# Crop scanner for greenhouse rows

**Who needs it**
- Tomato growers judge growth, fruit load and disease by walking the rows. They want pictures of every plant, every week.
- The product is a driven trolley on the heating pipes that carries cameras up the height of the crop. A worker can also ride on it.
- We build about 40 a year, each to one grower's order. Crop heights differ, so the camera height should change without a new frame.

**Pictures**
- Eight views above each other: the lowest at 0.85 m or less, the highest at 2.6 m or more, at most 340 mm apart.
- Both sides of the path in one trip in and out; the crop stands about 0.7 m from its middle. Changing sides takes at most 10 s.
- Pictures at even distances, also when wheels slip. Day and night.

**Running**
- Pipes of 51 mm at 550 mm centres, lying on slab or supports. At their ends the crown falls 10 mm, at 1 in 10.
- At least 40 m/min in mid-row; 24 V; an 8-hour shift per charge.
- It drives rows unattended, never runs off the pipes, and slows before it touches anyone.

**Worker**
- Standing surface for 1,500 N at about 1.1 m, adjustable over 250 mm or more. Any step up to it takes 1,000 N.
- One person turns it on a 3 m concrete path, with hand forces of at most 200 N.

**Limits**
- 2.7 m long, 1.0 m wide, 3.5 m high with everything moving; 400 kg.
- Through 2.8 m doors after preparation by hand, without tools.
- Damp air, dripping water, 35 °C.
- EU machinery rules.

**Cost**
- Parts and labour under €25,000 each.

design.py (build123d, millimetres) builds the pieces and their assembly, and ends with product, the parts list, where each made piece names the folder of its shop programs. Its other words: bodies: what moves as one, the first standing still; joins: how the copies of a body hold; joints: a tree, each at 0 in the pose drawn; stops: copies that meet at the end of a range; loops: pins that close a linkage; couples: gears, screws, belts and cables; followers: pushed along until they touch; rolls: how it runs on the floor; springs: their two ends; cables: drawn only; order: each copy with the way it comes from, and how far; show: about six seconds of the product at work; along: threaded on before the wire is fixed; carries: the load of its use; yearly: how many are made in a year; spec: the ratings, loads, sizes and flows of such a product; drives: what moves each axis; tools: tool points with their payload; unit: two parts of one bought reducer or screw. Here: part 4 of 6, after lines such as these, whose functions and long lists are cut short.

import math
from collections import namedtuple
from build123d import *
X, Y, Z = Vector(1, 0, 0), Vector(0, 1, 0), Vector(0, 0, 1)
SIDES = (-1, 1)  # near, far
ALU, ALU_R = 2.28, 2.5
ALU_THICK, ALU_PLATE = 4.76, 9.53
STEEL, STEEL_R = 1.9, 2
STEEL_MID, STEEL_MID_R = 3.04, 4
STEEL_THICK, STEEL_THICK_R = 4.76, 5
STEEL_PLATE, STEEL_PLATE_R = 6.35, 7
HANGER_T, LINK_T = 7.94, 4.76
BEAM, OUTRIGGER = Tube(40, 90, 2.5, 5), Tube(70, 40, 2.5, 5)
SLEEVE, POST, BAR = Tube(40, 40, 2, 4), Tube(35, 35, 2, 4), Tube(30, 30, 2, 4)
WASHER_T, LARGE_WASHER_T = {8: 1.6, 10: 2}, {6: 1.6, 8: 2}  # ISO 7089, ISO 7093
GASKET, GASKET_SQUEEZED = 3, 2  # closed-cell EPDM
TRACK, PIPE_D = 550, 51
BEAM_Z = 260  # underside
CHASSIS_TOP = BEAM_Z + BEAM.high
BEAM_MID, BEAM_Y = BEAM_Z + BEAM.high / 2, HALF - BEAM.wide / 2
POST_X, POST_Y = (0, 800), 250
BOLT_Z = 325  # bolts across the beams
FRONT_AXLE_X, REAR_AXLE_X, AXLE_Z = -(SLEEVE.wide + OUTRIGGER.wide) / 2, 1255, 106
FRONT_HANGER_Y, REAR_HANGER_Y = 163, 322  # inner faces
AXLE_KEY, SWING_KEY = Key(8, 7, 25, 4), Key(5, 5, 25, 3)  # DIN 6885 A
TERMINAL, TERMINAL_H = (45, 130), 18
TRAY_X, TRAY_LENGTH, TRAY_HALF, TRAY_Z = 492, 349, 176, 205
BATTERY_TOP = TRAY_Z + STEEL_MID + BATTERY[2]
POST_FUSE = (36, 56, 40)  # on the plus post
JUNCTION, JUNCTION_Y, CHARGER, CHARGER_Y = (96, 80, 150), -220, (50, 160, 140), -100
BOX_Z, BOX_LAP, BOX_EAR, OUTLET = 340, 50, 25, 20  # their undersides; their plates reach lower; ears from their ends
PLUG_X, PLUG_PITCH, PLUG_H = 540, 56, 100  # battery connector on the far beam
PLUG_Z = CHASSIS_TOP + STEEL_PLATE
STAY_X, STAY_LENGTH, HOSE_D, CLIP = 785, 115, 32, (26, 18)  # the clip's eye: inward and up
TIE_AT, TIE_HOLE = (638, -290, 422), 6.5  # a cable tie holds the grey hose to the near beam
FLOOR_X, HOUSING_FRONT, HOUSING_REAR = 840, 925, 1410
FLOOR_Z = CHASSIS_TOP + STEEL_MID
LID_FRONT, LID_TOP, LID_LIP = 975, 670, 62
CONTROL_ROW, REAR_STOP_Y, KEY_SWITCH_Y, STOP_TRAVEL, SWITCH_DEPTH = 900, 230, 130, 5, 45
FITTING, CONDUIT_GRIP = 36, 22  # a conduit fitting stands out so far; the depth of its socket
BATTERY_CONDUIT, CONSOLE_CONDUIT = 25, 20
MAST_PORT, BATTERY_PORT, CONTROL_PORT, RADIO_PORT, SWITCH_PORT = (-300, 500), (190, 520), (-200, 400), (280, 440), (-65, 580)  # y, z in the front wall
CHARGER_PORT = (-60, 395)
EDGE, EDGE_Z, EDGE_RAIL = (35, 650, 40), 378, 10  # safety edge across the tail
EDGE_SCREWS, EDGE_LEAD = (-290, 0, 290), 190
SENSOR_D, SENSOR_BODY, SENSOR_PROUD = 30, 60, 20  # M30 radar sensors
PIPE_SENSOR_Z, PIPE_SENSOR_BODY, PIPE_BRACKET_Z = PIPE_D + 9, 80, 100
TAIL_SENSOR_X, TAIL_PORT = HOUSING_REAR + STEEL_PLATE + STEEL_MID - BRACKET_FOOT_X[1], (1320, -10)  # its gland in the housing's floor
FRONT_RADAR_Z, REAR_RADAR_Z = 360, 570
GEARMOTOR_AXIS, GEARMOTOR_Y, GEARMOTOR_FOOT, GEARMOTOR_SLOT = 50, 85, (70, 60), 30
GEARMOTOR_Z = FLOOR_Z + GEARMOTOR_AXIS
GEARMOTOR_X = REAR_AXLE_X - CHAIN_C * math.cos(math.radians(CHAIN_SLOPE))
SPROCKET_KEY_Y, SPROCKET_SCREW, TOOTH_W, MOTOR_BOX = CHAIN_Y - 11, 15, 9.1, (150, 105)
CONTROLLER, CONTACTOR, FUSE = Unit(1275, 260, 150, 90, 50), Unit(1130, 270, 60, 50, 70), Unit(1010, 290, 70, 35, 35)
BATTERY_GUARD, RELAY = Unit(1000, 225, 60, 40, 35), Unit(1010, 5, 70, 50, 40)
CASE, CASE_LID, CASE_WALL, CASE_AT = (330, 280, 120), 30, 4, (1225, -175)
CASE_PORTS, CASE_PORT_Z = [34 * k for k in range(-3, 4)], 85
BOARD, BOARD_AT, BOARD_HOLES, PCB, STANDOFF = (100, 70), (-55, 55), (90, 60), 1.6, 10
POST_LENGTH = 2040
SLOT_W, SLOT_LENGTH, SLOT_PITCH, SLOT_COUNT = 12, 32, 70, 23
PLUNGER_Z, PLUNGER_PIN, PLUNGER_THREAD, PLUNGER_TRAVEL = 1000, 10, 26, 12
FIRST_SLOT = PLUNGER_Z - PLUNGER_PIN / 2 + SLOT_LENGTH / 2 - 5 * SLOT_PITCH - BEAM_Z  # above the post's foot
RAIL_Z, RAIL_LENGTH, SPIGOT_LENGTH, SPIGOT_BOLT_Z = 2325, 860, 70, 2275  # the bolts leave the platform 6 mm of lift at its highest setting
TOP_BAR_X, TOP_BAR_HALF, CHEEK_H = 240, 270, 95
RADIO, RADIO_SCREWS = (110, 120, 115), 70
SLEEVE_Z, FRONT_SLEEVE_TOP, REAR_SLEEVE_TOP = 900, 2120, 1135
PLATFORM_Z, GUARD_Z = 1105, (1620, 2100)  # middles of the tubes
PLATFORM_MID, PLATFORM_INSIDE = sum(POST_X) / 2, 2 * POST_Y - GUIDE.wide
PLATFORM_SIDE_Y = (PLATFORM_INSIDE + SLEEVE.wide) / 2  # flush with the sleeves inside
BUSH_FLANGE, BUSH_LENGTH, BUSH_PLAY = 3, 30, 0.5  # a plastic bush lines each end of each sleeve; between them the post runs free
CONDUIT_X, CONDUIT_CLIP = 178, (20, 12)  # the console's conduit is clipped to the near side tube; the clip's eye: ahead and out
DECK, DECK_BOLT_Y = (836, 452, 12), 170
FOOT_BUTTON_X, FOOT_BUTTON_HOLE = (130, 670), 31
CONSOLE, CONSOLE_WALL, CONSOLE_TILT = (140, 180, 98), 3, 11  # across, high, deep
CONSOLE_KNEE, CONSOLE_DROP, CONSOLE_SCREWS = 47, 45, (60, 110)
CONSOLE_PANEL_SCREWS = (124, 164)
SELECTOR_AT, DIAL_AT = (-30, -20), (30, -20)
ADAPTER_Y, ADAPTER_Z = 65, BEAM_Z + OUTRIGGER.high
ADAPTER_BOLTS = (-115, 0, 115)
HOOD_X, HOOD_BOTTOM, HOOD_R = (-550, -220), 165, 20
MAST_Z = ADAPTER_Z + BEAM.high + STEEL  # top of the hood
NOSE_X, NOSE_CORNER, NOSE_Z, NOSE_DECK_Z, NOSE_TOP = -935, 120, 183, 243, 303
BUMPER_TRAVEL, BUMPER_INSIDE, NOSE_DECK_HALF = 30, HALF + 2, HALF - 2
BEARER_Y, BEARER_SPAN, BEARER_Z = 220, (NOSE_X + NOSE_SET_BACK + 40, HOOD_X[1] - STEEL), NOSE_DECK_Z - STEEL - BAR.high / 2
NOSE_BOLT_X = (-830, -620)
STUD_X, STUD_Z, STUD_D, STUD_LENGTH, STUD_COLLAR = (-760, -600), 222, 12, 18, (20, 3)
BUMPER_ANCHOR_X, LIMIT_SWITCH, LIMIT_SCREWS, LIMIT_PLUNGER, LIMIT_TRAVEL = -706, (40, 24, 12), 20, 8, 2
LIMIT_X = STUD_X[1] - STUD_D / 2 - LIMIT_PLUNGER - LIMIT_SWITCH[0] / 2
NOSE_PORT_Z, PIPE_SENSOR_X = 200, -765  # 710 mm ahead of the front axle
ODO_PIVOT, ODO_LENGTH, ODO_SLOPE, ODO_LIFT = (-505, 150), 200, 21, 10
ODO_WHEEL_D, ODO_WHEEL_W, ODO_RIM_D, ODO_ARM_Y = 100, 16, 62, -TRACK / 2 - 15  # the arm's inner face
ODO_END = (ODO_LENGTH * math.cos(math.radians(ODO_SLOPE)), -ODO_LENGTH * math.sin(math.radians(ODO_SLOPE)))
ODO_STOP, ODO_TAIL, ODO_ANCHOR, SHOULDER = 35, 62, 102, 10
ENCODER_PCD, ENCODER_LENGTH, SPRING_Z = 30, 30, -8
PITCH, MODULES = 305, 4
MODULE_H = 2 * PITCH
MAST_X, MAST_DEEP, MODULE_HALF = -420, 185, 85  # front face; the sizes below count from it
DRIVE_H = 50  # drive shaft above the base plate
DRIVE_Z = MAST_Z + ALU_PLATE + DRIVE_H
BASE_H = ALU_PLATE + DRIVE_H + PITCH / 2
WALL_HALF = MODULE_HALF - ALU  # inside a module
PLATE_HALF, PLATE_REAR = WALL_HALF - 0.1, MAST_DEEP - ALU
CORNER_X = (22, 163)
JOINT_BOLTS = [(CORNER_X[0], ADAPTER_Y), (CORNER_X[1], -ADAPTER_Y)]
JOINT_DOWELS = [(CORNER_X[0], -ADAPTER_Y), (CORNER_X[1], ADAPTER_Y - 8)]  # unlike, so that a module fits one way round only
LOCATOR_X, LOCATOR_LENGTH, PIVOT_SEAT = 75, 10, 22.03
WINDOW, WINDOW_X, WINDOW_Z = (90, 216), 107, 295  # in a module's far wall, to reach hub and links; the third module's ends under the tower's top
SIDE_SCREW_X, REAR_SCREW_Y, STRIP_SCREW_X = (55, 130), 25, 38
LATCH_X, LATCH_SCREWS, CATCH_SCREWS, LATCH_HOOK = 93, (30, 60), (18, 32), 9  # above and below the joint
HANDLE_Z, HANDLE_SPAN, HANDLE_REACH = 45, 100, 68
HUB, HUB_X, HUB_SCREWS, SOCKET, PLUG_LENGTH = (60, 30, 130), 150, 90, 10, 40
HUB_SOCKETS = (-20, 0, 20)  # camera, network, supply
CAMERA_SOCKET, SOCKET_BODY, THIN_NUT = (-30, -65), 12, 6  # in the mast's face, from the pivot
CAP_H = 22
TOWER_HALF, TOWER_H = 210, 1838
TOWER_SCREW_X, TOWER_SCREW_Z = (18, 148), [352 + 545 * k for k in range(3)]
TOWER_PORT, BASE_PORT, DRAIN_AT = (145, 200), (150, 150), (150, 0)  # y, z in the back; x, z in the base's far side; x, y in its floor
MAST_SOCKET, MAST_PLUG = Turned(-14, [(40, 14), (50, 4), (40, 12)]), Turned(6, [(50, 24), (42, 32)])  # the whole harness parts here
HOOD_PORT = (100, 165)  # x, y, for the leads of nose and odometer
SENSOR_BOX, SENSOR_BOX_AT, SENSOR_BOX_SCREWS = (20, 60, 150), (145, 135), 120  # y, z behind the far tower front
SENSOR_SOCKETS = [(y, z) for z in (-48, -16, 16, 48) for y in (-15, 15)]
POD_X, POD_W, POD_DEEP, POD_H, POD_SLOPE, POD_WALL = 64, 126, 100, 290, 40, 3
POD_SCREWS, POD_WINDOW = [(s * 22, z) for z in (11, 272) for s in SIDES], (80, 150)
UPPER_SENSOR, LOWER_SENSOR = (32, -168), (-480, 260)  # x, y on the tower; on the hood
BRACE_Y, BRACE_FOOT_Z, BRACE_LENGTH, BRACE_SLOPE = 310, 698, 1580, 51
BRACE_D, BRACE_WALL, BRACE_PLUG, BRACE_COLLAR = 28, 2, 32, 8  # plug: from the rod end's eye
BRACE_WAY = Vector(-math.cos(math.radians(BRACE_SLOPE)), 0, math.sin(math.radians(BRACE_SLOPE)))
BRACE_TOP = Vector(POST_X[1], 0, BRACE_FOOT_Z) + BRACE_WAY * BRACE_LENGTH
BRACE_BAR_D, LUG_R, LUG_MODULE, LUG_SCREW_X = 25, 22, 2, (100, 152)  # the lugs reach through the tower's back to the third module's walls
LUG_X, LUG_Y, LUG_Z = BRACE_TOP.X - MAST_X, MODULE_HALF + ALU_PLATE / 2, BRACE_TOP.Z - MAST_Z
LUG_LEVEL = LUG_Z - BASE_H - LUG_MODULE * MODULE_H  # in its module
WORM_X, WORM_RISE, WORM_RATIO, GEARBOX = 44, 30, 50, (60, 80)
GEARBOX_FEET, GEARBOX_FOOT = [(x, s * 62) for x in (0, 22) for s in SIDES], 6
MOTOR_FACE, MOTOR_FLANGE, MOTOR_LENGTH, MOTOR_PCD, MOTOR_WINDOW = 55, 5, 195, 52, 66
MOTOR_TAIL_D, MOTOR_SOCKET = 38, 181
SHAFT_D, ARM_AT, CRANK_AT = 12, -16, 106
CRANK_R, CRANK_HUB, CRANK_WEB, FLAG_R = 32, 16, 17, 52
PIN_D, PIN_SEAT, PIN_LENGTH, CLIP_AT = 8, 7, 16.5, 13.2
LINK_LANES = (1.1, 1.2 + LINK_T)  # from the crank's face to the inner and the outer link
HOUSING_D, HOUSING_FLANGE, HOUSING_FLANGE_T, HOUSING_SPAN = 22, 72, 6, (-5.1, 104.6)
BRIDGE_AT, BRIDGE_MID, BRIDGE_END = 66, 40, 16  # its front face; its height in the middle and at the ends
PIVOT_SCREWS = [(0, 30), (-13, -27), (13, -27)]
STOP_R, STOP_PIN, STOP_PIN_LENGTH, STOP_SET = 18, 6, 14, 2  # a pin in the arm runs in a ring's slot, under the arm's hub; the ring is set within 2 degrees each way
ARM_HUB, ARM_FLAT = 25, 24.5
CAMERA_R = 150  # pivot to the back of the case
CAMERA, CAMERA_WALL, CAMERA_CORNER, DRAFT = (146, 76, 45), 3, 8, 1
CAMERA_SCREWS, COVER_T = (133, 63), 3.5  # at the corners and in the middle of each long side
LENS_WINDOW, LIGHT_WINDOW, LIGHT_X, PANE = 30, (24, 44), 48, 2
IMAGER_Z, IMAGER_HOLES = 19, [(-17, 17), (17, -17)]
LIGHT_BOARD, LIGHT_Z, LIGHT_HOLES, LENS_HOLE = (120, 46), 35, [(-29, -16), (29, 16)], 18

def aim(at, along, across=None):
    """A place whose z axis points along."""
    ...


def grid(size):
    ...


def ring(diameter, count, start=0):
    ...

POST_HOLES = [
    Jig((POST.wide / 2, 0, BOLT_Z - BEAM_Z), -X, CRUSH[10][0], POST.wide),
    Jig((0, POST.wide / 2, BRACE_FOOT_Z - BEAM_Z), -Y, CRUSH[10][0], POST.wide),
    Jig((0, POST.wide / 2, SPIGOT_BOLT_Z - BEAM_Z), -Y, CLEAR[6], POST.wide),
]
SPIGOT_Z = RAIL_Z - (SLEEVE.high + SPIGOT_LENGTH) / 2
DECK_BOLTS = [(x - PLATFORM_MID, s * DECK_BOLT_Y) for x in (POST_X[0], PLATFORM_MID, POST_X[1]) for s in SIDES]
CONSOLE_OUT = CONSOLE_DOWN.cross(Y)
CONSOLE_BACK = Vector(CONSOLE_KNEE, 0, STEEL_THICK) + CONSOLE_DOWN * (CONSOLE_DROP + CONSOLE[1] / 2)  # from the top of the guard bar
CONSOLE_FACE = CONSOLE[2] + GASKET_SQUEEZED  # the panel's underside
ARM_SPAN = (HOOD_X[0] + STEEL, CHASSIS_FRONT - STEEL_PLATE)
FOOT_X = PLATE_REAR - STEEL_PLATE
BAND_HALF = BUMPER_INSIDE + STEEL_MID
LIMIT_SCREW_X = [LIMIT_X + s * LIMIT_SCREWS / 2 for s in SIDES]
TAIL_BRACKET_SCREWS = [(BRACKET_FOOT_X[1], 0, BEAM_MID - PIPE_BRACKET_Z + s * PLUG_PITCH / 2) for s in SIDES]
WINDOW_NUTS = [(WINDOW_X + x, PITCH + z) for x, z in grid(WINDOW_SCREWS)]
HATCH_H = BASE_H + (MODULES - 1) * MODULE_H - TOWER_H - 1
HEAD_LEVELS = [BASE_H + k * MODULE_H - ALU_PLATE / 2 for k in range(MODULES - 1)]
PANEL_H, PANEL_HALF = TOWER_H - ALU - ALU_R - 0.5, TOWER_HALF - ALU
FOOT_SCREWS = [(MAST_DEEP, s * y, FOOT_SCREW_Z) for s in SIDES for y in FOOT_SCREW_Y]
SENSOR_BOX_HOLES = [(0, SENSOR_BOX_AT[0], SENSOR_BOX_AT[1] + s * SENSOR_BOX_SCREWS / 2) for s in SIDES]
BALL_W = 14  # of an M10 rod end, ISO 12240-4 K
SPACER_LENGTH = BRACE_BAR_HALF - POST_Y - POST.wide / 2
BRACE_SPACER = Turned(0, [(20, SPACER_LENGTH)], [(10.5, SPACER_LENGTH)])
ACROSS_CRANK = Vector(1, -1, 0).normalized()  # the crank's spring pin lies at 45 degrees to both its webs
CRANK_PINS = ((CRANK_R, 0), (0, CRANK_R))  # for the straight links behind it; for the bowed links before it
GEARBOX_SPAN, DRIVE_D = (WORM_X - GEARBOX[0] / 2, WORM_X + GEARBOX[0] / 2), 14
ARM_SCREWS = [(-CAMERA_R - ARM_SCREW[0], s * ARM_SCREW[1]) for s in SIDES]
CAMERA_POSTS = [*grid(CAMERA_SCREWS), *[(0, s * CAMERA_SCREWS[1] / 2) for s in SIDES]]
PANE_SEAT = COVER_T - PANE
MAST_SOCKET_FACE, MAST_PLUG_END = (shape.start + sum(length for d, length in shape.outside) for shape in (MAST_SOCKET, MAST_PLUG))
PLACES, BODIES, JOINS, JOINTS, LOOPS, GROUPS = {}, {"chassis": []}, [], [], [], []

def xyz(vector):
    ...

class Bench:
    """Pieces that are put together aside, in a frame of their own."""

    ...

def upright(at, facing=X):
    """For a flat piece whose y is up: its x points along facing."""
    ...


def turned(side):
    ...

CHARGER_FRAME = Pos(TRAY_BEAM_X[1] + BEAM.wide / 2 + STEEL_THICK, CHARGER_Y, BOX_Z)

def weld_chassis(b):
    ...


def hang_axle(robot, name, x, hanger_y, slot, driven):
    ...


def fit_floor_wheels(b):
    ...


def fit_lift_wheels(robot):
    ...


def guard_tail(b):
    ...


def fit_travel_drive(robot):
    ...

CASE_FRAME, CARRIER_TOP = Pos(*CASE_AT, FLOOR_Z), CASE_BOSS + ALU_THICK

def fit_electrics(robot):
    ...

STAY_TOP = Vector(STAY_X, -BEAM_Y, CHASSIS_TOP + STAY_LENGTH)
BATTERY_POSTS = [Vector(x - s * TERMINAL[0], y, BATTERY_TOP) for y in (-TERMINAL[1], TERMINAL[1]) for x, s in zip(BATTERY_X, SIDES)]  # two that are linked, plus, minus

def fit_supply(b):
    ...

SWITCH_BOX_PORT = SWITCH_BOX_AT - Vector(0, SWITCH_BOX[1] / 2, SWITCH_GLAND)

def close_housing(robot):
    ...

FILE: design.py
CONSOLE_FRAME = aim(Vector(POST_X[0], 0, GUARD_Z[1] + BAR.high / 2) + CONSOLE_BACK, CONSOLE_OUT, Y)
DECK_Z = PLATFORM_Z + SLEEVE.high / 2
PLUNGERS = [f"plunger {k + 1}" for k in range(4)]


def build_console():
    b, wall = Bench("console", CONSOLE_FRAME, "platform"), CONSOLE_WALL
    b.put("Console case", Location())
    b.switch("Stop button", "Stop button head", (0, CONSOLE[1] / 2, CONSOLE[2] / 2), Y, wall, "console stop")
    b.through("Conduit fitting M20", "Gland nut M20", (0, -CONSOLE[1] / 2, CONSOLE[2] / 2), -Y, wall)
    b.put("Console gasket", Pos(0, 0, CONSOLE[2]), travel=10)
    panel = Bench("console panel", CONSOLE_FRAME * Pos(0, 0, CONSOLE_FACE), "platform")
    panel.put("Console panel", Location())
    panel.switch("Selector", "Selector lever", (*SELECTOR_AT, ALU), Z, ALU)
    panel.switch("Speed dial", "Speed knob", (*DIAL_AT, ALU), Z, ALU)
    b.mount(panel, Z, 60)
    b.screws("Tapping screw 2.9x13", [(x, y, CONSOLE_FACE + ALU) for x, y in grid(CONSOLE_PANEL_SCREWS)], Z)
    return b


def build_platform():
    b = Bench("platform", body="platform")
    cross = b.put("Platform cross", Pos(POST_X[0], 0, PLATFORM_Z))
    front = [b.put("Front sleeve", Pos(POST_X[0], s * POST_Y, (SLEEVE_Z + FRONT_SLEEVE_TOP) / 2) * turned(s), Y * s, weld=cross)[0] for s in SIDES]
    sides = [b.put("Platform side", Pos(PLATFORM_MID, s * PLATFORM_SIDE_Y, PLATFORM_Z), X, weld=sleeve)[0] for s, sleeve in zip(SIDES, front)]
    rear = [b.put("Rear sleeve", Pos(POST_X[1], s * POST_Y, (SLEEVE_Z + REAR_SLEEVE_TOP) / 2) * turned(s), X, weld=side)[0] for s, side in zip(SIDES, sides)]
    middle = b.put("Platform cross", Pos(PLATFORM_MID, 0, PLATFORM_Z), weld=sides)
    last = b.put("Platform cross", Pos(POST_X[1], 0, PLATFORM_Z), weld=rear)
    for x, tube in zip((POST_X[0], PLATFORM_MID, POST_X[1]), (cross, middle, last)):
        b.stiffen(tube, 6, SLEEVE.high, [(x, s * DECK_BOLT_Y, DECK_Z) for s in SIDES], Z, "Deck crush tube")
    guards = b.put("Guard bar", [Pos(POST_X[0], 0, z) for z in GUARD_Z], -X, weld=front)
    b.put("Console bracket", Pos(POST_X[0], 0, GUARD_Z[1] + BAR.high / 2), weld=guards[1])
    for x, sleeves in zip(POST_X, (front, rear)):
        for s, sleeve in zip(SIDES, sleeves):
            b.fit("Plunger boss", [(x, s * PLATFORM_INSIDE / 2, PLUNGER_Z)], -Y * s, weld=sleeve)
    for x, sleeves, top in zip(POST_X, (front, rear), (FRONT_SLEEVE_TOP, REAR_SLEEVE_TOP)):
        for s, sleeve in zip(SIDES, sleeves):
            for z, out in ((SLEEVE_Z, -Z), (top, Z)):
                b.put("Guide bush", aim((x, s * POST_Y, z), out, X), out, BUSH_LENGTH + 5, press=sleeve)
    clip = b.within(aim((CONDUIT_X + CONDUIT_CLIP[0], -PLATFORM_SIDE_Y - SLEEVE.wide / 2, PLATFORM_Z), -Y, Z))
    clip.put("Conduit clip", Location())
    clip.screws("Tapping screw 4.2x16", [(0, 0, 2)], Z)
    b.put("Deck", Pos(PLATFORM_MID, 0, DECK_Z))
    top = DECK_Z + DECK[2]
    b.fit("Large washer M6", [(PLATFORM_MID + x, y, top) for x, y in DECK_BOLTS], Z)
    b.bolts("Button screw M6x65", [(PLATFORM_MID + x, y, top + LARGE_WASHER_T[6]) for x, y in DECK_BOLTS], Z, LARGE_WASHER_T[6] + DECK[2] + SLEEVE.high)
    for x in FOOT_BUTTON_X:
        b.unit([(name, Pos(x, 0, top)) for name in ("Foot button", "Foot button cap")], Z, 60)
        b.fit("Foot button nut", [(x, 0, DECK_Z)], -Z, 50)
    b.mount(build_console(), CONSOLE_OUT)
    b.within(CONSOLE_FRAME).screws("Tapping screw 4.2x16", [(x, y, -STEEL_THICK) for x, y in grid(CONSOLE_SCREWS)], -Z)
    return b


RADIO_Z = RAIL_Z + 1.5 * SLEEVE.high
END_SLOTS = [BEAM_Z + FIRST_SLOT + k * SLOT_PITCH for k in (0, SLOT_COUNT - 1)]
PLATFORM_RANGE = [BRACE_FOOT_Z + BRACE_SPACER.outside[0][0] / 2 - SLEEVE_Z + BUSH_FLANGE, SPIGOT_BOLT_Z - 5.8 - FRONT_SLEEVE_TOP - BUSH_FLANGE]  # between the brace spacers and the top rails' nuts


def raise_posts(robot):
    for x, out in zip(POST_X, (-X, X)):
        for s in SIDES:
            b = Bench(f"post {x} {s:+}", Pos(x, s * POST_Y, BEAM_Z) * turned(s))
            tube = b.put("Post", Location())
            for hole in POST_HOLES[:2]:
                b.stiffen(tube, 10, POST.wide, [hole.at], -hole.along)
            robot.mount(b, Z)
        head = x - SLEEVE.wide / 2 if out == -X else x + SLEEVE.wide / 2 + BEAM.wide
        robot.bolts("Hex bolt M10x100", [(head, s * POST_Y, BOLT_Z) for s in SIDES], out, SLEEVE.wide + BEAM.wide)
    robot.mount(build_platform(), Z, POST_LENGTH + BEAM_Z - SLEEVE_Z + 20)
    robot.put("Slot grommet", [aim((POST_X[1], POST_Y - POST.wide / 2, z), -Y, Z) for z in END_SLOTS], -Y, 10)
    # Only the front plungers stay out. The platform is lifted by the T-handles of the rear ones, which spring into the next slot when they are let go
    for body, (x, s) in zip(PLUNGERS, [(x, s) for x in POST_X for s in SIDES]):
        seat = robot.within(aim((x, s * (PLATFORM_INSIDE / 2 - PLUNGER_THREAD), PLUNGER_Z), -Y * s, X), "platform")
        kind = "Catch" if x == POST_X[1] else "Plunger"
        seat.unit([(kind + " body", Location()), (kind + " pin", Location(), body)], Z, 45)
        seat.joint(body, "slide", (0, 0, 0), Z, [0, PLUNGER_TRAVEL])
    robot.joint("platform", "slide", (POST_X[0], -POST_Y, PLATFORM_Z), Z, PLATFORM_RANGE, after=dict.fromkeys(PLUNGERS, PLUNGER_TRAVEL), holds_by=["Plunger pin-1", "Post-1"])
    for s in SIDES:
        b = Bench(f"top rail {s:+}", Pos(0, s * POST_Y, 0))
        rail = b.put("Top rail", Pos(PLATFORM_MID, 0, RAIL_Z))
        b.stiffen(rail, 8, SLEEVE.high, [(TOP_BAR_X, 0, RAIL_Z + SLEEVE.high / 2)], Z)
        for x in POST_X:
            b.stiffen(b.put("Rail spigot", Pos(x, 0, SPIGOT_Z), -Z, weld=rail), 6, BAR.wide, [(x, BAR.wide / 2, SPIGOT_BOLT_Z)], Y)
        for end in SIDES:
            b.put("Rail plug", aim((PLATFORM_MID + end * RAIL_LENGTH / 2, 0, RAIL_Z), X * end, Y), X * end, 20, press=rail)
        robot.mount(b, Z)
        robot.bolts("Cap screw M6x45", [(x, s * (POST_Y + POST.wide / 2), SPIGOT_BOLT_Z) for x in POST_X], Y * s, POST.wide)
    b = Bench("top bar", Pos(TOP_BAR_X, 0, RADIO_Z))
    bar = b.put("Top bar", Pos(0, 0, -SLEEVE.high / 2))
    for y, bolt in ((POST_Y, 8), (RADIO_SCREWS / 2, 6)):
        b.stiffen(bar, bolt, SLEEVE.high, [(0, s * y, 0) for s in SIDES], Z)
    for s in SIDES:
        b.put("Top bar cheek", aim((0, s * (TOP_BAR_HALF + 0.5), 2 - CHEEK_H / 2), Y * s, X), Y * s, weld=bar)
    b.put("Radio", Location())
    b.screws("Cap screw M6x50", [(0, s * RADIO_SCREWS / 2, -SLEEVE.high) for s in SIDES], -Z)
    robot.mount(b, Z)
    robot.bolts("Hex bolt M8x100", [(TOP_BAR_X, s * POST_Y, RADIO_Z) for s in SIDES], Z, 2 * SLEEVE.high)


ODOMETER = upright((ODO_PIVOT[0], ODO_ARM_Y, ODO_PIVOT[1]))
ODO_BRACKET_AT, ODO_WHEEL_AT = SHOULDER - 0.3, -15 + ODO_WHEEL_W / 2


def build_odometer():
    b = Bench("odometer", ODOMETER, "odometer arm")
    b.put("Odometer arm", Location())
    b.fit("Short spring anchor", [(0, ODO_TAIL, 0)], -Z)
    end = b.within(Pos(*ODO_END, 0))
    end.unit([("Encoder", Pos(0, 0, ALU_PLATE)), ("Encoder shaft", Pos(0, 0, ALU_PLATE), "odometer wheel")], Z, 60)
    end.screws("Cap screw M3x14", [(x, y, 0) for x, y in ring(ENCODER_PCD, 3)], -Z)
    wheel = end.within(aim(Z * ODO_WHEEL_AT, -Z, X), "odometer wheel")
    wheel.unit([("Odometer wheel", Location()), ("Odometer tyre", Location())], Z, 40)
    wheel.screws("Set screw M4x5", [(9, 0, ODO_WHEEL_W + 4)], X)
    Bench("", ODOMETER).joint("odometer arm", "hinge", (0, 0, 0), Z, [0, ODO_LIFT])
    end.joint("odometer wheel", "hinge", (0, 0, 0), Z)
    return b


def build_adapter():
    b, middle = Bench("adapter"), ADAPTER_Z + BEAM.high / 2
    flange = b.put("Adapter flange", Pos(ARM_SPAN[1], 0, middle))
    arms = b.put("Adapter arm", [Pos(sum(ARM_SPAN) / 2, s * ADAPTER_Y, middle) for s in SIDES], -X, weld=flange)
    for s, arm in zip(SIDES, arms):
        b.stiffen(arm, 8, BEAM.high, [(MAST_X + x, s * ADAPTER_Y, ADAPTER_Z + BEAM.high) for x in CORNER_X], Z)
    front = b.put("Hood front", Pos(HOOD_X[0], 0, MAST_Z - STEEL), -X, weld=arms)
    hood = b.put("Base hood", Pos(MAST_X, 0, MAST_Z), travel=250, weld=arms + front)
    rear = b.put("Hood rear", Pos(HOOD_X[1] - STEEL, 0, MAST_Z - STEEL), -Z, 250, weld=hood)
    for s, arm, x in zip(SIDES, arms, (PLATE_REAR, FOOT_X)):
        b.put("Tower foot", upright((MAST_X + x, 0, MAST_Z), Y * s), -Z, 250, weld=[arm, *hood])
    b.put("Odometer bracket", ODOMETER * Pos(0, 0, ODO_BRACKET_AT), -Z, 150, weld=front)
    bearers = b.put("Nose bearer", [Pos(sum(BEARER_SPAN) / 2, s * BEARER_Y, BEARER_Z) for s in SIDES], -X, 350, weld=front + rear)
    for s, bearer in zip(SIDES, bearers):
        b.stiffen(bearer, 6, BAR.high, [(x, s * BEARER_Y, BEARER_Z + BAR.high / 2) for x in NOSE_BOLT_X], Z)
    for s, bearer in zip(SIDES, bearers):
        b.put("Bar plug", aim((BEARER_SPAN[0], s * BEARER_Y, BEARER_Z), -X, Y), -X, 20, press=bearer)
    b.fit("Port grommet", [(MAST_X + x, y, MAST_Z) for x, y in (DRAIN_AT, HOOD_PORT)], Z, 10)
    b.fit("Port grommet", [(HOOD_X[0], 0, NOSE_PORT_Z)], -X, 10)
    b.sensor("Radar sensor", (HOOD_X[0], 0, FRONT_RADAR_Z), -X, STEEL)
    b.through("Climate sensor", "Gland nut M20", (*LOWER_SENSOR, MAST_Z), Z, STEEL)
    odometer = b.within(ODOMETER)
    odometer.fit("Long spring anchor", [(ODO_ANCHOR, ODO_TAIL, ODO_BRACKET_AT)], -Z)
    odometer.mount(build_odometer(), None, path=[-Z * 5, -Y * 150])
    odometer.fit("Shoulder screw", [(0, y, ODO_BRACKET_AT) for y in (0, ODO_STOP)], -Z)
    odometer.fit("Flange nut", [(0, y, ODO_BRACKET_AT + STEEL_THICK) for y in (0, ODO_STOP)], Z, 12)
    odometer.put("Odometer spring", aim((3, ODO_TAIL, SPRING_Z), X), -Z, 20, body="odometer arm")
    return b


def bolt_adapter(b):
    heads, grip = [Vector(ARM_SPAN[1], y, BOLT_Z) for y in ADAPTER_BOLTS], STEEL_PLATE + BEAM.wide
    b.fit("Washer M10", heads, -X, 10)
    b.fit("Washer M10", [at + X * grip for at in heads], X, 10)
    b.bolts("Hex bolt M10x70", [at - X * WASHER_T[10] for at in heads], -X, grip + 2 * WASHER_T[10], path=[-X * 75, Z * 150])


LIP_INSIDE, STUD_END = NOSE_DECK_HALF - STEEL, BUMPER_INSIDE - STUD_LENGTH
BUMPER_SPRINGS = [Vector(BUMPER_ANCHOR_X + 3, s * (STUD_END + SPRING_Z), STUD_Z) for s in SIDES]
PIPE_SENSOR, TAIL_SENSOR = (Vector(x, TRACK / 2, PIPE_BRACKET_Z) for x in (PIPE_SENSOR_X, TAIL_SENSOR_X))
PIPE_SENSOR_TOP = Z * (PIPE_SENSOR_Z + PIPE_SENSOR_BODY - PIPE_BRACKET_Z)
LIMITS = ("near bumper switch", "far bumper switch")


def build_nose():
    b = Bench("nose")
    bumper = b.within(Location(), "bumper")
    deck = b.put("Nose deck", Pos(HOOD_X[0], 0, NOSE_DECK_Z))
    for s in SIDES:
        b.fit("Clinch nut M5", [(BUMPER_ANCHOR_X, s * LIP_INSIDE, STUD_Z)], -Y * s, press=deck)
    b.put("Sensor bracket", Pos(PIPE_SENSOR), -Z, weld=deck)
    b.pipe_sensor(PIPE_SENSOR)
    for s, switch in zip(SIDES, LIMITS):
        b.fit("Long spring anchor", [(BUMPER_ANCHOR_X, s * (LIP_INSIDE - 2), STUD_Z)], -Y * s)
        seat = aim((LIMIT_X, s * LIP_INSIDE, STUD_Z), -Y * s, X)
        b.unit([("Limit switch", seat), ("Limit switch plunger", seat, switch)], -Y * s, 30)
        b.within(seat).joint(switch, "slide", (LIMIT_SWITCH[0] / 2, 0, LIMIT_SWITCH[2] / 2), X, [0, LIMIT_TRAVEL])
        b.screws("Button screw M4x8", [(x, s * NOSE_DECK_HALF, STUD_Z) for x in LIMIT_SCREW_X], Y * s)
        bumper.put("Bumper stud", [aim((x, s * BUMPER_INSIDE, STUD_Z), -Y * s) for x in STUD_X], Y * s, 25)
    bumper.put("Nose band", Pos(HOOD_X[0], 0, NOSE_Z), travel=130)
    for s, spring in zip(SIDES, BUMPER_SPRINGS):
        bumper.screws("Button screw M5x10", [(x, s * BAND_HALF, STUD_Z) for x in STUD_X], Y * s)
        bumper.fit("Short spring anchor", [(STUD_X[1], s * STUD_END, STUD_Z)], -Y * s)
        bumper.put("Bumper spring", aim(spring, X), -Y * s, 40)
    b.joint("bumper", "slide", (STUD_X[0], 0, STUD_Z), X, [0, BUMPER_TRAVEL])
    return b


def bolt_nose(b):
    spots = [Vector(x, s * BEARER_Y, NOSE_DECK_Z) for x in NOSE_BOLT_X for s in SIDES]
    b.fit("Large washer M6", spots, Z)
    b.bolts("Button screw M6x45", [at + Z * LARGE_WASHER_T[6] for at in spots], Z, LARGE_WASHER_T[6] + STEEL + BAR.high)


def fit_tail_sensor(robot):
    b = Bench("tail sensor")
    b.put("Tail bracket", Pos(TAIL_SENSOR))
    b.pipe_sensor(TAIL_SENSOR)
    robot.mount(b, X)
    robot.screws("Button screw M5x8", [TAIL_SENSOR + Vector(at) for at in TAIL_BRACKET_SCREWS], X)


MAST = Pos(MAST_X, 0, MAST_Z)
ARMS = [f"arm {k + 1}" for k in range(2 * MODULES)]
CRANKS = ["swing shaft", *ARMS]  # the bodies that the links join, from the bottom up
CAMERA_FRAME = aim((-CAMERA_R, 0, ARM_AT - CAMERA[0] / 2), -X, Z)  # in the frame of a pivot
LINKS = (("Straight link", Pos(*CRANK_PINS[0], CRANK_AT + ALU_PLATE), 1), ("Bowed link", Pos(*CRANK_PINS[1], CRANK_AT), -1))  # the crank's face, and the side of it


def pivot(k):
    """The frame of the drive shaft (0) or of an arm: z toward the rear, y up."""
    return aim((MAST_X, 0, DRIVE_Z + k * PITCH), X, Y)


def module_frame(m):
    return MAST * Pos(0, 0, BASE_H + m * MODULE_H)


def build_crank(b, name):
    """Pins a crank on the shaft that is on the bench."""
    shaft, crank = b.steps[0]["put"], b.put(name, Pos(0, 0, CRANK_AT), Z, 20)
    b.fit("Spring pin", [Z * (CRANK_AT + ALU_PLATE / 2)], ACROSS_CRANK, 40, press=crank + shaft)
    for _, face, side in LINKS:
        b.put("Crank pin", aim(face.position, Z * side, Z.cross(face.position)), Z * side, 30, press=crank)


def build_camera(k):
    b, high = Bench(f"camera {k}", pivot(k) * CAMERA_FRAME, ARMS[k - 1]), CAMERA[2] + GASKET_SQUEEZED
    b.put("Camera case", Location())
    b.through("Gland M12", "Gland nut M12", (0, 0, 0), -Z, CAMERA_WALL, 20)
    b.put("Imager", Pos(0, 0, IMAGER_Z), travel=40)
    b.screws("Tapping screw 2.2x9.5", [(x, y, IMAGER_Z + PCB) for x, y in IMAGER_HOLES], Z)
    b.put("Light board", Pos(0, 0, LIGHT_Z), travel=20)
    b.screws("Tapping screw 2.9x9.5", [(x, y, LIGHT_Z + PCB) for x, y in LIGHT_HOLES], Z)
    b.put("Camera gasket", Pos(0, 0, CAMERA[2]), travel=10)
    cover = b.put("Camera cover", Pos(0, 0, high), travel=10)
    b.screws("Tapping screw 2.9x13", [(x, y, high + COVER_T) for x, y in CAMERA_POSTS], Z)
    b.put("Lens window", Pos(0, 0, high + PANE_SEAT), travel=10, glue=cover)
    b.put("Light window", [Pos(s * LIGHT_X, 0, high + PANE_SEAT) for s in SIDES], travel=10, glue=cover)
    arm = b.within(CAMERA_FRAME.inverse())
    plate = arm.put("Camera arm", Pos(0, 0, ARM_AT), travel=20)
    arm.fit("Dowel 6x14", [(-STOP_R, 0, -0.3 - STOP_PIN_LENGTH)], Z, press=plate)
    arm.screws("Tapping screw 4.2x19", [(x, y, ARM_AT + ALU_PLATE) for x, y in ARM_SCREWS], Z)
    return b


def build_pivot(module, k):
    b, housing = module.within(module.frame.inverse() * pivot(k)), Bench(f"pivot housing {k}", pivot(k))
    seat = housing.put("Pivot housing", Location())
    for z, out in zip(HOUSING_SPAN, (-Z, Z)):
        housing.fit("Shaft bush", [Z * z], out, 20, press=seat)
    b.mount(housing, Z, 200)
    b.put("Stop ring", Pos(0, 0, -STEEL_MID), -Z, 20)
    b.screws("Button screw M4x12", [(x, y, -STEEL_MID) for x, y in PIVOT_SCREWS], -Z)
    b.put("Pivot bridge", Pos(0, 0, BRIDGE_AT), Z, 130)
    for s in SIDES:
        b.screws("Button screw M4x10", [(s * MODULE_HALF, 0, BRIDGE_AT + ALU_PLATE / 2)], X * s)
    b.put("Panel socket", aim((*CAMERA_SOCKET, ALU), -Z), Z, 30)
    b.fit("Thin nut M12x1", [(*CAMERA_SOCKET, 0)], -Z, 20)
    shaft = Bench(f"arm shaft {k}", pivot(k), ARMS[k - 1])
    shaft.put("Arm shaft", Location())
    build_crank(shaft, "Crank")
    b.mount(shaft, Z, 210)
    b.mount(build_camera(k), -Z, 30)
    b.within(Location(), ARMS[k - 1]).screws("Cap screw M5x30", [(ARM_FLAT, 0, ARM_AT + ALU_PLATE / 2)], X)
    b.fit("M12 plug", [(*CAMERA_SOCKET, -THIN_NUT - 2)], -Z, 15)
    b.joint(ARMS[k - 1], "hinge", (0, 0, 0), -Z)


def in_lane(face, side, lane, thick=LINK_T):
    return face * Pos(0, 0, LINK_LANES[lane] if side > 0 else -LINK_LANES[lane] - thick)


def link_cranks(bench, k):
    """Both links from crank k to the next. Those within a module lie next to the cranks; those across a joint lie outside them."""
    b, lane = bench.within(bench.frame.inverse() * pivot(k)), 1 - k % 2
    for name, face, side in LINKS[::-1]:
        body, flange = f"{name.lower()} {k + 1}", side * (2 * lane - 1)
        link = Bench(body, pivot(k) * in_lane(face, side, lane), body)
        bar = link.put(name, Location())
        link.fit("Link bush", [(0, y, LINK_T * (flange > 0)) for y in (0, PITCH)], Z * flange, 10, press=bar)
        off, aside = Z * side * (PIN_LENGTH + 1 - 4 * lane), X * 30 * (side < 0)
        onward = Y * (MODULE_H + PITCH) if lane else Z * 120
        b.mount(link, None, path=[move for move in (off, aside if lane else aside * 1.4 - Y * 14 * (side < 0), onward) if move.length])
        link.joint(body, "hinge", (0, 0, LINK_T / 2), -Z, on=CRANKS[k])
        LOOPS.append({"between": [body, CRANKS[k + 1]], "at": xyz(link.point(0, PITCH, LINK_T / 2)), "axis": [1, 0, 0]})


def space_links(bench, k, lane):
    b = bench.within(bench.frame.inverse() * pivot(k), CRANKS[k])
    for _, face, side in LINKS:
        b.put("Link spacer", face * Pos(0, 0, side * (LINK_LANES[lane] + lane - 1 + (LINK_T + 1) / 2) - (LINK_T + 1) / 2), Z * side, PIN_LENGTH + 1)


def clip_links(bench, k):
    b = bench.within(bench.frame.inverse() * pivot(k), CRANKS[k])
    for _, face, side in LINKS:
        along = Vector(face.position.Y, -face.position.X).normalized()
        b.put("R-clip", aim(face.position + Z * side * CLIP_AT, Z, along), -along, 25)


def fix_plate(b, body, plate, z):
    """Pins an end plate in a body, and screws it."""
    for s in SIDES:
        b.fit("Spring pin 4x10", [(LOCATOR_X, s * (MODULE_HALF - LOCATOR_LENGTH / 2), z)], Y * s, 15, press=body + plate)
        b.screws("Button screw M4x10", [(x, s * MODULE_HALF, z) for x in SIDE_SCREW_X], Y * s)


def build_module(m):
    b, last = Bench(f"module {m + 1}", module_frame(m)), m == MODULES - 1
    body = b.put("Module body", Location())
    for s in SIDES:
        if m == LUG_MODULE:
            b.fit("Clinch nut M5", [(x, s * WALL_HALF, LUG_LEVEL) for x in LUG_SCREW_X], -Y * s, 10, press=body)
        elif last:
            b.fit("Hole plug", [(x, s * MODULE_HALF, LUG_LEVEL) for x in LUG_SCREW_X], Y * s, 10)
    if last:
        b.fit("Clinch nut M5", [(x, WALL_HALF, z) for x, z in WINDOW_NUTS], -Y, 10, press=body)
    fix_plate(b, body, b.put("Foot plate", Location(), -Z, 20), ALU_PLATE / 2)
    head = b.put("Head plate", Pos(0, 0, MODULE_H - ALU_PLATE), Z, 20)
    fix_plate(b, body, head, MODULE_H - ALU_PLATE / 2)
    if not last:
        b.fit("Dowel 8x18", [(x, y, MODULE_H - ALU_PLATE + 0.5) for x, y in JOINT_DOWELS], Z, press=head)
    for k in (2 * m + 1, 2 * m + 2):
        build_pivot(b, k)
    link_cranks(b, 2 * m + 1)
    hub = b.within(Pos(HUB_X, -WALL_HALF, PITCH))
    hub.put("Hub", Location(), path=[Y * 8, X * 80])
    hub.screws("Button screw M4x10", [(0, -ALU, s * HUB_SCREWS / 2) for s in SIDES], -Y)
    for s in SIDES:
        for x, name in zip(HUB_SOCKETS, ("M12 plug", *(["M12 cap"] * 2 if last and s > 0 else ["M12 plug", "Power plug"]))):
            hub.fit(name, [(x, HUB[1] / 2, s * (HUB[2] / 2 + 2))], Z * s, 15)
    if last:
        b.put("Window cover", upright((WINDOW_X, MODULE_HALF, PITCH), -X), Y, 20)
        b.screws("Button screw M5x8", [(x, MODULE_HALF + ALU, z) for x, z in WINDOW_NUTS], Y)
    return b


WORM = aim((WORM_X, -MOTOR_FACE, ALU_PLATE + DRIVE_H + WORM_RISE), Y, X)
MOTOR_PLUG = (WORM * Pos(0, -MOTOR_TAIL_D / 2, -MOTOR_SOCKET)).position  # the foot of its socket
SENSOR_FACE, SENSOR_LENGTH = FLAG_R + 1.5, 50


def build_base(robot):
    b, drive = robot.within(MAST), ALU_PLATE + DRIVE_H
    plate = b.put("Base plate", Location())
    b.bolts("Cap screw M8x120", [(x, s * ADAPTER_Y, ALU_PLATE) for x in CORNER_X for s in SIDES], Z, ALU_PLATE + STEEL + BEAM.high)
    gearbox = Bench("swing gearbox", MAST)
    gearbox.unit([("Worm gearbox", Pos(WORM_X, 0, drive)), ("Worm wheel", aim((WORM_X, 0, drive), X, Y), CRANKS[0]), ("Worm", WORM, "swing motor")], Z)
    shaft = Bench("drive shaft", pivot(0), CRANKS[0])
    shaft.put("Drive shaft", Location())
    shaft.put("Swing key", Pos(DRIVE_D / 2 - SWING_KEY.sunk, 0, WORM_X), X, 20)
    build_crank(shaft, "Drive crank")
    gearbox.mount(shaft, X, 80)
    gearbox.fit("Circlip 14", [(GEARBOX_SPAN[0] - 0.2, 0, drive)], -X, 10, body=CRANKS[0])
    space_links(gearbox, 0, 0)
    b.mount(gearbox, Z)
    b.screws("Cap screw M6x14", [(WORM_X + x, y, ALU_PLATE + GEARBOX_FOOT) for x, y in GEARBOX_FEET], Z)
    body = Bench("base body", MAST)
    channel = body.put("Base body", Location())
    head = body.put("Head plate", Pos(0, 0, BASE_H - ALU_PLATE), Z, 20)
    body.fit("Dowel 8x18", [(x, y, BASE_H - ALU_PLATE + 0.5) for x, y in JOINT_DOWELS], Z, press=head)
    fix_plate(body, channel, head, BASE_H - ALU_PLATE / 2)
    for s in SIDES:
        for name, y, out in (("End sensor", SENSOR_FACE, s), ("Thin nut M12x1", MODULE_HALF, s), ("Thin nut M12x1", WALL_HALF, -s)):
            body.fit(name, [(CRANK_AT + ALU_PLATE / 2, s * y, drive)], Y * out, 45)
        body.fit("Port grommet", [(BASE_PORT[0], s * MODULE_HALF, BASE_PORT[1])], Y * s, 10)
    b.mount(body, Z, 140)
    fix_plate(b, channel, plate, ALU_PLATE / 2)
    motor = b.within(WORM)
    motor.unit([("Swing motor", Location()), ("Swing motor shaft", Location(), "swing motor")], -Z, 60)
    motor.screws("Cap screw M4x12", [(x, y, -MOTOR_FLANGE) for x, y in ring(MOTOR_PCD, 4, 45)], -Z)
    robot.within(pivot(0)).joint(CRANKS[0], "hinge", (0, 0, WORM_X), -Z, [0, 180], name="swing")
    motor.joint("swing motor", "hinge", (0, 0, 0), Z)


def stack_modules(robot):
    for m in range(MODULES):
        b = robot.within(module_frame(m))
        b.mount(build_module(m), Z, 40)
        if m < MODULES - 1:
            b.screws("Cap screw M8x20", [(x, y, ALU_PLATE) for x, y in JOINT_BOLTS], Z, [Z * 22, X * 220])
        else:
            for s in SIDES:
                side = b.within(aim((LATCH_X, s * MODULE_HALF, 0), Y * s, -X * s))
                side.unit([("Latch catch", Location()), ("Latch", Location())], Z, 20)
                side.screws("Button screw M4x6", [(0, -y, -ALU) for y in CATCH_SCREWS], -Z)
                side.screws("Button screw M4x8", [(0, y, -ALU) for y in LATCH_SCREWS], -Z)
        link_cranks(robot, 2 * m)
        for k in (2 * m, 2 * m + 1):
            clip_links(robot, k)
    space_links(robot, 2 * MODULES, 1)
    clip_links(robot, 2 * MODULES)
    cover = Bench("module cover", b.frame)
    cover.put("Module cover", Location())
    cover.put("Handle", Pos(MAST_DEEP, 0, HANDLE_Z), X)
    cover.screws("Button screw M5x10", [(PLATE_REAR, 0, z) for z in (HANDLE_Z, HANDLE_Z + HANDLE_SPAN)], -X)
    b.mount(cover, X, 40)
    b.screws("Button screw M4x10", [(MAST_DEEP, s * REAR_SCREW_Y, z) for s in SIDES for z in (ALU_PLATE / 2, MODULE_H - ALU_PLATE / 2)], X)
    b.put("Service hatch", Pos(0, 0, -HATCH_H), X, 40)
    b.fit("Thumb screw", [(MAST_DEEP, s * REAR_SCREW_Y, -ALU_PLATE / 2) for s in SIDES], X)
    b.put("Top cap", Pos(0, 0, MODULE_H))
    b.fit("Large washer M8", [(x, y, MODULE_H + CAP_H) for x, y in JOINT_BOLTS], Z)
    b.screws("Button screw M8x35", [(x, y, MODULE_H + CAP_H + LARGE_WASHER_T[8]) for x, y in JOINT_BOLTS], Z)


SENSOR_PLUGS = [Vector(ALU + SENSOR_BOX[0], SENSOR_BOX_AT[0] + y, SENSOR_BOX_AT[1] + z) for y, z in SENSOR_SOCKETS]

def close_tower(robot):
    b, inside = robot.within(MAST), PANEL_HALF - ALU
    for s, name in zip(SIDES, ("Near tower front", "Far tower front")):
        strip = Bench(name.lower(), MAST)
        sheet = strip.put(name, Location())
        strip.fit("Clinch nut M5", [(TOWER_SCREW_X[0], s * inside, z) for z in TOWER_SCREW_Z], -Y * s, press=sheet)
        if s > 0:
            strip.put("Sensor box", Pos(ALU, *SENSOR_BOX_AT), X, 40)
            strip.screws("Button screw M4x10", SENSOR_BOX_HOLES, -X)
            strip.fit("Sensor plug", [at + X * 2 for at in SENSOR_PLUGS], X, 15)
        b.mount(strip, Y * s, 300)
        b.screws("Button screw M4x12", [(STRIP_SCREW_X, s * (MODULE_HALF + ALU), z) for z in HEAD_LEVELS], Y * s)
        b.put("Brace lug", upright((LUG_X, s * LUG_Y + ALU_PLATE / 2, LUG_Z)), Y * s)
        b.screws("Button screw M5x16", [(x, s * (MODULE_HALF + ALU_PLATE), LUG_Z) for x in LUG_SCREW_X], Y * s)
    b.fit("Sensor plug", [MOTOR_PLUG + Z * 2], Z, 15)
    back = Bench("tower back", MAST)
    sheet = back.put("Tower back", Location())
    back.through("Mast socket", "Mast socket nut", (MAST_DEEP, *TOWER_PORT), X, ALU)
    for s in SIDES:
        back.fit("Clinch nut M5", [(TOWER_SCREW_X[1], s * inside, z) for z in TOWER_SCREW_Z], -Y * s, press=sheet)
    b.mount(back, None, path=[X * 125, Y * 650])
    b.screws("Button screw M4x10", [(MAST_DEEP, s * REAR_SCREW_Y, z) for s in SIDES for z in (ALU_PLATE / 2, *HEAD_LEVELS)], X)
    b.screws("Button screw M6x10", FOOT_SCREWS, X)
    b.fit("Mast plug", [(MAST_DEEP, *TOWER_PORT)], X, 20)
    near = Bench("near tower side", MAST)
    near.put("Near tower side", Location())
    near.put("Motor pod", Pos(POD_X, -TOWER_HALF, 0), -Y)
    near.screws("Tapping screw 4.2x16", [(POD_X + x, -PANEL_HALF, z) for x, z in POD_SCREWS], Y)
    near.through("Climate sensor", "Gland nut M20", (*UPPER_SENSOR, TOWER_H), Z, ALU)
    b.mount(near, None, path=[-Y * 4, Z * 10, -Y * 200])
    b.put("Far tower side", Location(), Y, 200)
    for s in SIDES:
        b.screws("Button screw M5x10", [(x, s * TOWER_HALF, z) for x in TOWER_SCREW_X for z in TOWER_SCREW_Z], Y * s)


def brace_mast(robot):
    robot.put("Brace bar", aim(BRACE_TOP, Y), Y, 500)
    robot.screws("Set screw M5x10", [BRACE_TOP + Vector(BRACE_BAR_D / 2 + 10, s * LUG_Y, 0) for s in SIDES], X)
    for s in SIDES:
        foot = Vector(POST_X[1], s * BRACE_Y, BRACE_FOOT_Z)
        b = Bench(f"brace {s:+}", aim(foot + BRACE_WAY * BRACE_LENGTH / 2, BRACE_WAY, Y.cross(BRACE_WAY)))
        tube = b.put("Brace tube", Location())
        for end in SIDES:
            eye = b.within(aim(Z * end * BRACE_LENGTH / 2, Z * end, X))
            eye.put("Brace end", aim(-Z * BRACE_PLUG, -Z), weld=tube)
            eye.put("Thin nut M10", Pos(0, 0, -BRACE_PLUG), travel=10)
            eye.unit([("Rod end", Location()), ("Rod end ball", Location())], Z, 30)
        robot.fit("Brace spacer", [foot - Y * s * (BALL_W / 2 + SPACER_LENGTH)], Y * s)
        robot.mount(b, Y * s)
        robot.screws("Hex bolt M10x35", [BRACE_TOP + Y * s * (BRACE_Y + BALL_W / 2)], Y * s)
        robot.bolts("Hex bolt M10x100", [foot + Y * s * BALL_W / 2], Y * s, BALL_W + SPACER_LENGTH + POST.wide)


ROBOT = Bench("robot")
weld_chassis(ROBOT)
hang_axle(ROBOT, "Front axle", FRONT_AXLE_X, FRONT_HANGER_Y, -X, driven=False)
hang_axle(ROBOT, "Rear axle", REAR_AXLE_X, REAR_HANGER_Y, X, driven=True)
fit_floor_wheels(ROBOT)
fit_lift_wheels(ROBOT)
guard_tail(ROBOT)
fit_travel_drive(ROBOT)
fit_electrics(ROBOT)
fit_supply(ROBOT)
close_housing(ROBOT)
raise_posts(ROBOT)
ROBOT.mount(build_adapter(), Z, 400)
bolt_adapter(ROBOT)
ROBOT.mount(build_nose(), -X, 400)
bolt_nose(ROBOT)
fit_tail_sensor(ROBOT)
build_base(ROBOT)
stack_modules(ROBOT)
close_tower(ROBOT)
brace_mast(ROBOT)


# ======================================================================== cables

CABLES = []
GREY, BLACK, RED, BLUE = "grey plastic", "black rubber", "red plastic", "blue plastic"


def cable(d, finish, *route):
    """A route is a list of points on the chassis, or of (body, point)."""
    stops = [stop if isinstance(stop, tuple) and isinstance(stop[0], str) else ("chassis", stop) for stop in route]
    spots = [Vector(at) for _, at in stops]
    runs = [(b - a).normalized() for a, b in zip(spots, spots[1:])]
    ways = [(a + b).normalized() for a, b in zip(runs[:1] + runs, runs + runs[-1:])]
    CABLES.append({"d": d, "finish": finish, "through": [[body, xyz(at), xyz(way)] for (body, _), at, way in zip(stops, spots, ways)]})


def lead_out(at, way, length=20):
    """The first two points of a cable that leaves at."""
    return [Vector(at), Vector(at) + way * length]


def lead_in(at, way, length=20):
    return lead_out(at, way, length)[::-1]


def out_of_plug(at, way, length=20):
    """From the contacts of an M12 socket out through its plug."""
    return [Vector(at), *lead_out(Vector(at) + way * (PLUG_LENGTH + 2 - SOCKET), way, length)]


def terminal(unit, along, frame=Pos(0, 0, FLOOR_Z)):
    return (frame * Pos(unit.x + along, unit.y, unit.high)).position


def in_case(x, y, z):
    return (CASE_FRAME * Pos(x, y, z)).position


def case_port(k):
    """Through a gland of the electronics case, from inside."""
    return [in_case(x - CASE[0] / 2, CASE_PORTS[k], CASE_PORT_Z) for x in (16, -34)]


def wall_port(port, reach=34):
    """Through the housing's front wall, from inside."""
    return [Vector(HOUSING_FRONT + x, *port) for x in (20, -reach)]


def on_platform(*points):
    return [("platform", Vector(at)) for at in points]


def in_mast(*points):
    return [Vector(at) + Vector(MAST_X, 0, MAST_Z) for at in points]


def on_relay(k):
    """Down to one of the safety relay's eight terminals."""
    return lead_in(terminal(RELAY, 14 * (k // 2) - 21) + Y * (9 * (k % 2) - 4.5), Z, 35)


def into_fitting(port):
    """The end of a conduit, in its socket on the housing's front wall."""
    return lead_in((HOUSING_FRONT - FITTING + CONDUIT_GRIP, *port), -X, CONDUIT_GRIP + 20)


HOSE = [*lead_out(in_mast((MAST_DEEP + MAST_PLUG_END - CONDUIT_GRIP, *TOWER_PORT))[0], X, 60), (-17, 140, 583), (110, 60, 560), (200, -100, 590), (268, -235, 570), (325, -285, 478), (415, -290, 422), (548, -290, 404), TIE_AT, STAY_TOP + Vector(0, *CLIP), *into_fitting(MAST_PORT)]
NETWORK, SAFETY, MOTOR, POWER, SENSORS = (Vector(0, y, z) for y, z in ring(17, 5, -90))  # where each cable lies in the grey hose
BOARD_TOP = in_case(*BOARD_AT, CARRIER_TOP + STANDOFF + PCB)
ON_CARRIER = CASE_FRAME * Pos(0, 0, CARRIER_TOP)


def through_hose(off):
    """From inside the housing through the grey hose to the mast's socket, this far off its middle."""
    return [Vector(at) + off for at in (wall_port(MAST_PORT)[0], *HOSE[::-1], *in_mast((MAST_DEEP + MAST_SOCKET_FACE, *TOWER_PORT)))]


def from_socket(off):
    """On from the back of the mast's socket, in the mast's frame."""
    return lead_out(Vector(MAST_DEEP + MAST_SOCKET.start, *TOWER_PORT) + off, -X, 12)


def run_supply():
    posts = [at + Z * TERMINAL_H for at in BATTERY_POSTS]
    plus, minus = BATTERY_POSTS[2] + Z * POST_FUSE[2], posts[3]
    cable(9, BLUE, *lead_out(posts[0], Z, 10), (TRAY_X, -TERMINAL[1], BATTERY_TOP + 60), *lead_in(posts[1], Z, 10))
    for at, apart, finish, s in ((plus, 14, RED, -1), (minus, 4, BLACK, 1)):
        x, outlet = PLUG_X + 9 * s, (CHARGER_FRAME * Pos(0.75 * CHARGER[0], s * CHARGER[1] / 4, CHARGER[2] + OUTLET)).position
        cable(9, finish, *lead_out(at + Y * apart, Z, 12), (at.X + 10, 185, at.Z + 30), (x - 10, 230, 500), (x, 248, 420), *lead_in((x, BEAM_Y - 15, 385), -Y, 15))
        cable(7, finish, *lead_out(outlet, Z), (690, outlet.Y, 565), (at.X + 70, outlet.Y + 40, 570), (at.X, 75, at.Z + 40), *lead_in(at - Y * (apart + 0.5), Z, 12))
    arch = [*lead_out((PLUG_X, BEAM_Y, PLUG_Z + PLUG_H), Z, 30), (508, 262, 600), (536, 232, 719), (630, 212, 775), (730, 198, 755), (775, 190, 630), *into_fitting(BATTERY_PORT)]
    cable(BATTERY_CONDUIT, GREY, *arch)
    red, black = ([Vector(at) + Y * 4.7 * s for at in (*arch, wall_port(BATTERY_PORT)[0])] for s in SIDES[::-1])
    cable(9, RED, *red, (978, 235, 505), (992, 280, 460), *lead_in(terminal(FUSE, -18), Z))
    cable(9, BLACK, *black, (HOUSING_FRONT + 45, BATTERY_PORT[0] - 4, 521), (1100, 215, 530), (1200, 255, 490), *lead_in(terminal(CONTROLLER, -55), Z))
    cable(9, RED, *lead_out(terminal(FUSE, 20), Z), (1065, 282, 475), *lead_in(terminal(CONTACTOR, -14), Z, 12))
    cable(9, RED, *lead_out(terminal(CONTACTOR, 14), Z), (1192, 272, 490), *lead_in(terminal(CONTROLLER, -30), Z, 30))
    box = Vector(GEARMOTOR_X + MOTOR_BOX[0], GEARMOTOR_Y, GEARMOTOR_Z + MOTOR_BOX[1])
    for along, d, finish in ((-5, 9, RED), (20, 9, BLACK), (45, 5, BLACK)):  # motor, motor, brake
        cable(d, finish, *lead_out(terminal(CONTROLLER, along), Z, 30), (CONTROLLER.x + along - 10, 215, 485), *lead_in(box + Vector(along / 1.3 - 14, 25, -14), Y, 25))


def beside(unit, along, s):
    """A terminal on the near or the far side of a unit's strip."""
    return terminal(unit, along) + Vector(0, 9 * s, -4)


def run_key_and_stops():
    stop, key = (Vector(CONTROL_ROW, y, LID_TOP - SWITCH_DEPTH) for y in (REAR_STOP_Y, KEY_SWITCH_Y))
    inlet, fork = SWITCH_BOX_PORT + Y * 14, Vector(HOUSING_FRONT + 35, *SWITCH_PORT)  # one cable of six cores runs between the two glands, and parts at each end
    cable(9, BLACK, inlet, SWITCH_BOX_PORT - Y * 45, (893, 10, 621), (874, -1, 613), (855, -12, 604), (848, -33, 593), (857, -55, 584), (878, -65, 580), *wall_port(SWITCH_PORT)[::-1], fork)
    for s in SIDES:
        cable(3, RED, *lead_out(key + X * 6 * s, -Z, 4), key + Vector(6 * s, -11, -12), key + Vector(3 * s, -27, -6), inlet)
    cable(4, BLACK, *lead_out(stop, -Z, 4), stop + Vector(0, -12, -15), stop + Vector(0, -30, -16), key + Vector(0, 10, -16), key + Vector(0, -10, -15), inlet)
    cable(3, RED, fork, (982, -35, 585), (988, 120, 585), (992, 240, 550), *lead_in(terminal(FUSE, -7), Z, 70))  # from the 5 A fuse
    cable(3, RED, fork, (992, -45, 592), (1030, 100, 598), (1080, 230, 570), (1240, 312, 500), *lead_in(beside(CONTROLLER, 8, 1), Y, 14))  # to the controller's key input
    cable(5, BLACK, *lead_out(beside(CONTROLLER, -8, 1), Y, 14), (1225, 318, 470), (1090, 310, 500), (1040, 255, 450), *lead_in(beside(BATTERY_GUARD, 0, 1), Y, 10))  # key signal and minus
    cable(8, BLACK, *lead_out(beside(CONTROLLER, 8, -1), -Y, 14), (1255, 205, 480), (1150, 130, 545), (1050, 30, 500), *on_relay(7))  # keyed supply, coil output, signals
    cable(4, BLACK, *on_relay(5)[::-1], (1025, 90, 510), (1090, 235, 510), *lead_in(terminal(CONTACTOR, 0), Z, 50))
    cable(4, BLACK, *lead_out(beside(CONTACTOR, 0, 1), Y, 8), (1155, 312, 440), (1210, 305, 425), *lead_in(beside(CONTROLLER, -42, 1), Y, 8))
    cable(4, BLACK, fork, (985, -48, 568), (1000, 5, 520), *on_relay(3))
    inhibit = (CHARGER_FRAME.position.X + CHARGER[0] + 12, *CHARGER_PORT)
    cable(6, BLACK, *lead_out(inhibit, X), *wall_port(CHARGER_PORT)[::-1], (975, -45, 435), (985, -18, 455), *on_relay(0))
    cable(5, BLACK, *lead_out((HOUSING_REAR, EDGE_LEAD, EDGE_Z), -X, 14), (1378, 188, 440), (1340, 170, 550), (1150, 40, 575), (1045, 0, 490), *on_relay(6))
    cable(5, BLACK, *lead_out((HOUSING_REAR + SENSOR_PROUD - SENSOR_BODY, 0, REAR_RADAR_Z), -X), (1150, -5, 560), (1035, -4, 500), *on_relay(4))
    gland = [(*TAIL_PORT, CHASSIS_TOP + z) for z in (-55, -30, 12, 30)]
    cable(5, BLACK, *lead_out(TAIL_SENSOR + PIPE_SENSOR_TOP, Z, 30), (1366, 250, 230), (1364, 190, 275), (1364, 90, 280), (1345, 25, 262), (1324, -4, 272), *gland, (1298, -10, 412), (1180, -14, 420), (1075, -24, 404), (1044, -29, 392), *lead_in(beside(RELAY, 21, -1), -Y, 14))
